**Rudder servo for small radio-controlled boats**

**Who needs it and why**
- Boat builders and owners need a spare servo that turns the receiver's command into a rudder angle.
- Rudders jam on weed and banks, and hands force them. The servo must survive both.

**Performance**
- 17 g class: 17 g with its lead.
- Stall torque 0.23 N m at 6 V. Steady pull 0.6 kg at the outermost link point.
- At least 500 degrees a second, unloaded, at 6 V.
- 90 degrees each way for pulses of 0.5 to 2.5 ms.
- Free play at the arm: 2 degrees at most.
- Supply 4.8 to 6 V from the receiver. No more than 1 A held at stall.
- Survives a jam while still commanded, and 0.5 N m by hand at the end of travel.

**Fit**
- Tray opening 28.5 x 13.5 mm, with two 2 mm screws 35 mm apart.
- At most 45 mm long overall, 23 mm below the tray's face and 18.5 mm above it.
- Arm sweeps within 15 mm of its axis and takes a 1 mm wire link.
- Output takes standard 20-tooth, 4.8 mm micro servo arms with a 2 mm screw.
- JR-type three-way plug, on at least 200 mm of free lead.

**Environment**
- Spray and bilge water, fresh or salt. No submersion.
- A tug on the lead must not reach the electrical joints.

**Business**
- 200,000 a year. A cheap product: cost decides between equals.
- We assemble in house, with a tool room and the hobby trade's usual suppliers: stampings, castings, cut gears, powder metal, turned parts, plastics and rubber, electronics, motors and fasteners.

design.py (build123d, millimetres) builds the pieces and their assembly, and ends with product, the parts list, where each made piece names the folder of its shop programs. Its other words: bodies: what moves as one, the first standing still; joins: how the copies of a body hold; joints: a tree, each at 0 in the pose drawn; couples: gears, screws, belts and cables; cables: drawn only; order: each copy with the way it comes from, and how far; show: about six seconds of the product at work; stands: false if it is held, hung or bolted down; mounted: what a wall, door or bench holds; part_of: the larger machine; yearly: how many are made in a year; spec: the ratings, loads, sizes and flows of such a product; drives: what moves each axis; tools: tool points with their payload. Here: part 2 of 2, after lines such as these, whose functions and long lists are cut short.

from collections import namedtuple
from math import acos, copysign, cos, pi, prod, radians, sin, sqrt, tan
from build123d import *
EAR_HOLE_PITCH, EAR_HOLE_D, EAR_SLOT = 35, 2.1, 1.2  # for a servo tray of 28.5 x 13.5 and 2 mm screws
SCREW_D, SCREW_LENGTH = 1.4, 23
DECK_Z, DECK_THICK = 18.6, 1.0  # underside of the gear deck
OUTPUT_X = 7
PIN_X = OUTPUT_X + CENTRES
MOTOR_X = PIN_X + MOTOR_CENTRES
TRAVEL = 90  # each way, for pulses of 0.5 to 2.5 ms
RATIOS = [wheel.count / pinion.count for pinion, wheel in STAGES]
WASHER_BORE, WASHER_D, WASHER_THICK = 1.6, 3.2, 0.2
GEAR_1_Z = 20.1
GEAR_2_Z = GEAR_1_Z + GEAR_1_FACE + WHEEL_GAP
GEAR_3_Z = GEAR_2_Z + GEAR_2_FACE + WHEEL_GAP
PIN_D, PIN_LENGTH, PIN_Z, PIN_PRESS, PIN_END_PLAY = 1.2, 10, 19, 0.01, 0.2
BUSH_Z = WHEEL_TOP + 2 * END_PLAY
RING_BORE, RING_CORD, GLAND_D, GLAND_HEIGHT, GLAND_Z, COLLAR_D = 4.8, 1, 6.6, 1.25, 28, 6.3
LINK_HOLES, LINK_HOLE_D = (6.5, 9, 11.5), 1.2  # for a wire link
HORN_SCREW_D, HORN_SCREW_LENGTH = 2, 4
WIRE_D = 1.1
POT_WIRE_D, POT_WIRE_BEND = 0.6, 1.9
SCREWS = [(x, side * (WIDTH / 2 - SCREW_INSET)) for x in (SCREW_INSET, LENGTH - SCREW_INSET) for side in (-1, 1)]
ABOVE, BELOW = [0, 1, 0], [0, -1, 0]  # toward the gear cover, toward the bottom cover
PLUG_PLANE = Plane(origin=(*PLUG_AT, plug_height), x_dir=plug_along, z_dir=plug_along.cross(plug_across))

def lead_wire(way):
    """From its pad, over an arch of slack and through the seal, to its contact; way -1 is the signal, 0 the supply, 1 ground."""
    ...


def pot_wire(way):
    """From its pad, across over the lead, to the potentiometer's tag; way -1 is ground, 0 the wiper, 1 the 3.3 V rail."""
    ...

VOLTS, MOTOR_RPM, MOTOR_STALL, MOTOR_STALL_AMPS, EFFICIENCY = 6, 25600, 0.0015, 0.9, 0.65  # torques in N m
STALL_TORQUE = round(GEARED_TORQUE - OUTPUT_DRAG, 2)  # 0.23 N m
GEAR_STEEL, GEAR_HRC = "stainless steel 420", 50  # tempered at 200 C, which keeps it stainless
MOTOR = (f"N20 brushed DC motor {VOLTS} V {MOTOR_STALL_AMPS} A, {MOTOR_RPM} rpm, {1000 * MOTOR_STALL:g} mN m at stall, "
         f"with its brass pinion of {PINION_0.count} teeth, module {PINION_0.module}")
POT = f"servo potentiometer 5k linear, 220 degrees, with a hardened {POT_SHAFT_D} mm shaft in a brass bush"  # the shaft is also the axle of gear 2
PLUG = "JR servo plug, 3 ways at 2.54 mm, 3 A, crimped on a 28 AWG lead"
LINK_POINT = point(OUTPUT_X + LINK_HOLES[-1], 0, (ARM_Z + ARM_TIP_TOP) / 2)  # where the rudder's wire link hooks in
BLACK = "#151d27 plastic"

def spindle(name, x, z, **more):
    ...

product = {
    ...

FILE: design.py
    "pieces": {
        "Middle case": {"folder": "middle_case", "material": "PBT-GF30", "finish": BLACK},
        "Gear cover": {"folder": "gear_cover", "material": "PBT-GF30", "finish": BLACK},
        "Bottom cover": {"folder": "bottom_cover", "material": "PBT-GF30", "finish": BLACK},
        "Gear 1": {"folder": "gear_1", "material": GEAR_STEEL, "finish": "steel"},
        "Gear 2": {"folder": "gear_2", "material": GEAR_STEEL, "finish": "steel"},
        "Gear 3": {"folder": "gear_3", "material": GEAR_STEEL, "finish": "steel"},
        "Output gear": {"folder": "output_gear", "material": GEAR_STEEL, "finish": "steel"},
        "Output bush": {"folder": "output_bush", "material": "brass C360", "finish": "brass"},
        "Horn": {"folder": "horn", "material": "PA6-GF30", "finish": "#ecebe4 plastic"},
        "Cable seal": {"folder": "cable_seal", "material": "TPU", "finish": "#f6f5f2 plastic"},
        "Control board": {"folder": "control_board", "material": "FR4", "finish": "green plastic"},
        "Motor": {"bought": MOTOR, "material": "steel", "finish": "zinc steel", "grams": 4.0},
        "Motor rotor": {"bought": MOTOR, "material": "steel", "finish": "steel", "grams": 1.5},
        "Motor pinion": {"bought": MOTOR, "material": "brass C360", "finish": "brass", "grams": 0.06},
        "Potentiometer": {"bought": POT, "material": "PBT-GF30", "finish": "#2f6b4f plastic", "grams": 0.7},
        "Potentiometer shaft": {"bought": POT, "material": "hardened shaft steel", "finish": "steel", "grams": 0.25},
        "Middle pin": {"bought": f"hardened and ground steel shaft {PIN_D} h6 x {PIN_LENGTH}", "material": "hardened shaft steel", "finish": "steel", "grams": 0.1},
        "Thrust washer": {"bought": f"bronze shim washer {WASHER_BORE} x {WASHER_D} x {WASHER_THICK}", "material": "phosphor bronze", "finish": "brass", "grams": 0.01},
        "Output seal": {"bought": f"ORING {RING_BORE}x{RING_CORD}", "material": "rubber NBR"},
        "Case screw": {"bought": f"TAPPING {SCREW_D}x{SCREW_LENGTH}", "material": "stainless steel A4", "finish": "steel"},
        "Horn screw": {"bought": f"ISO7045 M{HORN_SCREW_D}x{HORN_SCREW_LENGTH}", "material": "stainless steel A4", "finish": "steel"},  # with a locking patch on its thread
        "Plug housing": {"bought": PLUG, "material": "PA6", "finish": "#20262c plastic", "grams": 0.2},
        "Plug contact": {"bought": PLUG, "material": "phosphor bronze", "finish": "tin", "grams": 0.06},
    },
    "bodies": {
        "case": ["Middle case-1"],
        # the washer lies loose between gear 2 and the output gear, and is counted with the output
        "output": ["Output gear-1", "Horn-1", "Horn screw-1", "Potentiometer shaft-1", "Thrust washer-1"],
        "gear 3": ["Gear 3-1"],
        "gear 2": ["Gear 2-1"],
        "gear 1": ["Gear 1-1"],
        "rotor": ["Motor rotor-1", "Motor pinion-1"],
    },
    "joins": [
        ["Motor pinion-1", "Motor rotor-1", "press"],
        ["Motor-1", "Middle case-1", "glue"],
        ["Potentiometer-1", "Middle case-1", "snap"],  # a spot of the motor's adhesive also keeps it from rocking on its peg
        ["Output gear-1", "Potentiometer shaft-1", "glue"],  # the flat keys it; retaining compound takes out the play
        ["Middle pin-1", "Middle case-1", "press"],
        ["Middle pin-1", "Gear cover-1", "press"],
        ["Control board-1", "Middle case-1", "glue"],  # on its two legs and pegs, before the motor's tags are soldered
        ["Control board-1", "Motor-1", "solder"],
        ["Output bush-1", "Gear cover-1", "press"],  # knurled, and pressed in warm with sealant on its step
        ["Gear cover-1", "Middle case-1", "glue"],
        ["Bottom cover-1", "Middle case-1", "glue"],
    ],
    "joints": [  # gears, shafts, bush and O-ring run in grease
        spindle("output", OUTPUT_X, BUSH_Z, range=[-TRAVEL, TRAVEL]),  # the controller's range; the lug meets its blocks at STOP_ANGLE
        spindle("gear 3", PIN_X, GEAR_3_Z),
        spindle("gear 2", OUTPUT_X, GEAR_2_Z),
        spindle("gear 1", PIN_X, GEAR_1_Z),
        spindle("rotor", MOTOR_X, DECK_Z),
    ],
    "couples": [
        {"follows": "gear 3", "drive": "output", "ratio": -RATIOS[3], "between": ["Gear 3-1", "Output gear-1"]},
        {"follows": "gear 2", "drive": "gear 3", "ratio": -RATIOS[2], "between": ["Gear 2-1", "Gear 3-1"]},
        {"follows": "gear 1", "drive": "gear 2", "ratio": -RATIOS[1], "between": ["Gear 1-1", "Gear 2-1"]},
        {"follows": "rotor", "drive": "gear 1", "ratio": -RATIOS[0], "between": ["Motor pinion-1", "Gear 1-1"]},
    ],
    "drives": [{"joint": "output", "by": ["Motor-1", "Motor rotor-1"], "rated": round(STALL_TORQUE / 3, 3), "peak": STALL_TORQUE,
                "speed": round(6 * MOTOR_RPM / prod(RATIOS)), "brake": False}],
    "tools": [{"on": "Horn-1", "at": LINK_POINT, "payload_kg": 0.6}],  # the rudder's steady pull, just under a third of stall
    # Rails: 4.8 to 6 V, 0.9 A at stall, from the receiver over the red and brown wires to J1; 3.3 V, 5 mA, from regulator U2.
    # Motor: H-bridge Q1 to Q4 (4 A parts; 1.8 A flows as it reverses); the motor's two tags are soldered straight into the board.
    # Potentiometer: 3.3 V, wiper and ground over three wires to the analogue input of controller U1.
    # Command: a pulse of 0.5 to 2.5 ms over the yellow wire to U1. Without pulses or supply, and after a second's jam, the bridge is off; there is no brake.
    "cables": [
        *[{"d": WIRE_D, "finish": f"{colour} plastic", "through": lead_wire(way)} for way, colour in ((-1, "#f2c12e"), (0, "#d0401e"), (1, "#4a2a20"))],
        *[{"d": POT_WIRE_D, "finish": f"{colour} plastic", "through": pot_wire(way)} for way, colour in ((-1, "black"), (0, "white"), (1, "red"))],
    ],
    "order": [
        {"put": ["Middle case-1"]},
        {"put": ["Motor-1", "Motor rotor-1", "Motor pinion-1"], "from": BELOW, "travel": 20},
        {"put": ["Potentiometer-1", "Potentiometer shaft-1"], "from": BELOW, "travel": 25},
        {"put": ["Cable seal-1"], "from": BELOW, "travel": 6},
        {"put": ["Control board-1"], "from": BELOW, "travel": 6},
        {"put": ["Middle pin-1"], "from": ABOVE, "travel": 12},
        {"put": ["Gear 1-1"], "from": ABOVE, "travel": 12},
        {"put": ["Gear 2-1"], "from": ABOVE, "travel": 12},
        {"put": ["Gear 3-1"], "from": ABOVE, "travel": 10},
        {"put": ["Thrust washer-1"], "from": ABOVE, "travel": 8},
        {"put": ["Output gear-1"], "from": ABOVE, "travel": 8},
        {"put": ["Output seal-1"], "from": ABOVE, "travel": 8},
        {"group": "cover", "steps": [{"put": ["Gear cover-1"]}, {"put": ["Output bush-1"], "from": BELOW, "travel": 14}]},
        {"put": ["@cover"], "from": ABOVE, "travel": 16},
        {"put": ["Bottom cover-1"], "from": BELOW, "travel": 10},
        {"put": [f"Case screw-{k + 1}" for k in range(len(SCREWS))], "from": BELOW, "travel": 26},
        {"put": ["Horn-1"], "from": ABOVE, "travel": 5},
        {"put": ["Horn screw-1"], "from": ABOVE, "travel": 9},
        # The plug comes crimped on the lead, which has the seal moulded on and is soldered to the board before these go in
        {"put": ["Plug housing-1", "Plug contact-1", "Plug contact-2", "Plug contact-3"], "from": list(PLUG_PLANE.x_dir), "travel": 15},
    ],
    "show": [
        {"move": {"output": -45}, "seconds": 1},
        {"move": {"output": 20}, "seconds": 1.2},
        {"move": {"output": -TRAVEL}, "seconds": 1.6},
        {"move": {"output": 20}, "seconds": 1.6},
        {"move": {"output": 0}, "seconds": 0.6},
    ],
    "stands": False,
    "mounted": ["Gear cover-1"],  # by its ears, in the boat's tray
    "part_of": "radio-controlled boat",
    "spec": {
        "grams": 17,
        "volts": VOLTS,
        "watts": VOLTS * MOTOR_STALL_AMPS,
        "mates": [["Gear cover-1", f"holes {EAR_HOLE_PITCH}"]],
        "loads": [{"joint": "output", "newton_metres": STALL_TORQUE},
                  {"on": "Horn-1", "newtons": round(1000 * STALL_TORQUE / LINK_HOLES[-1]), "way": [0, 0, -1], "at": LINK_POINT}],
    },
}
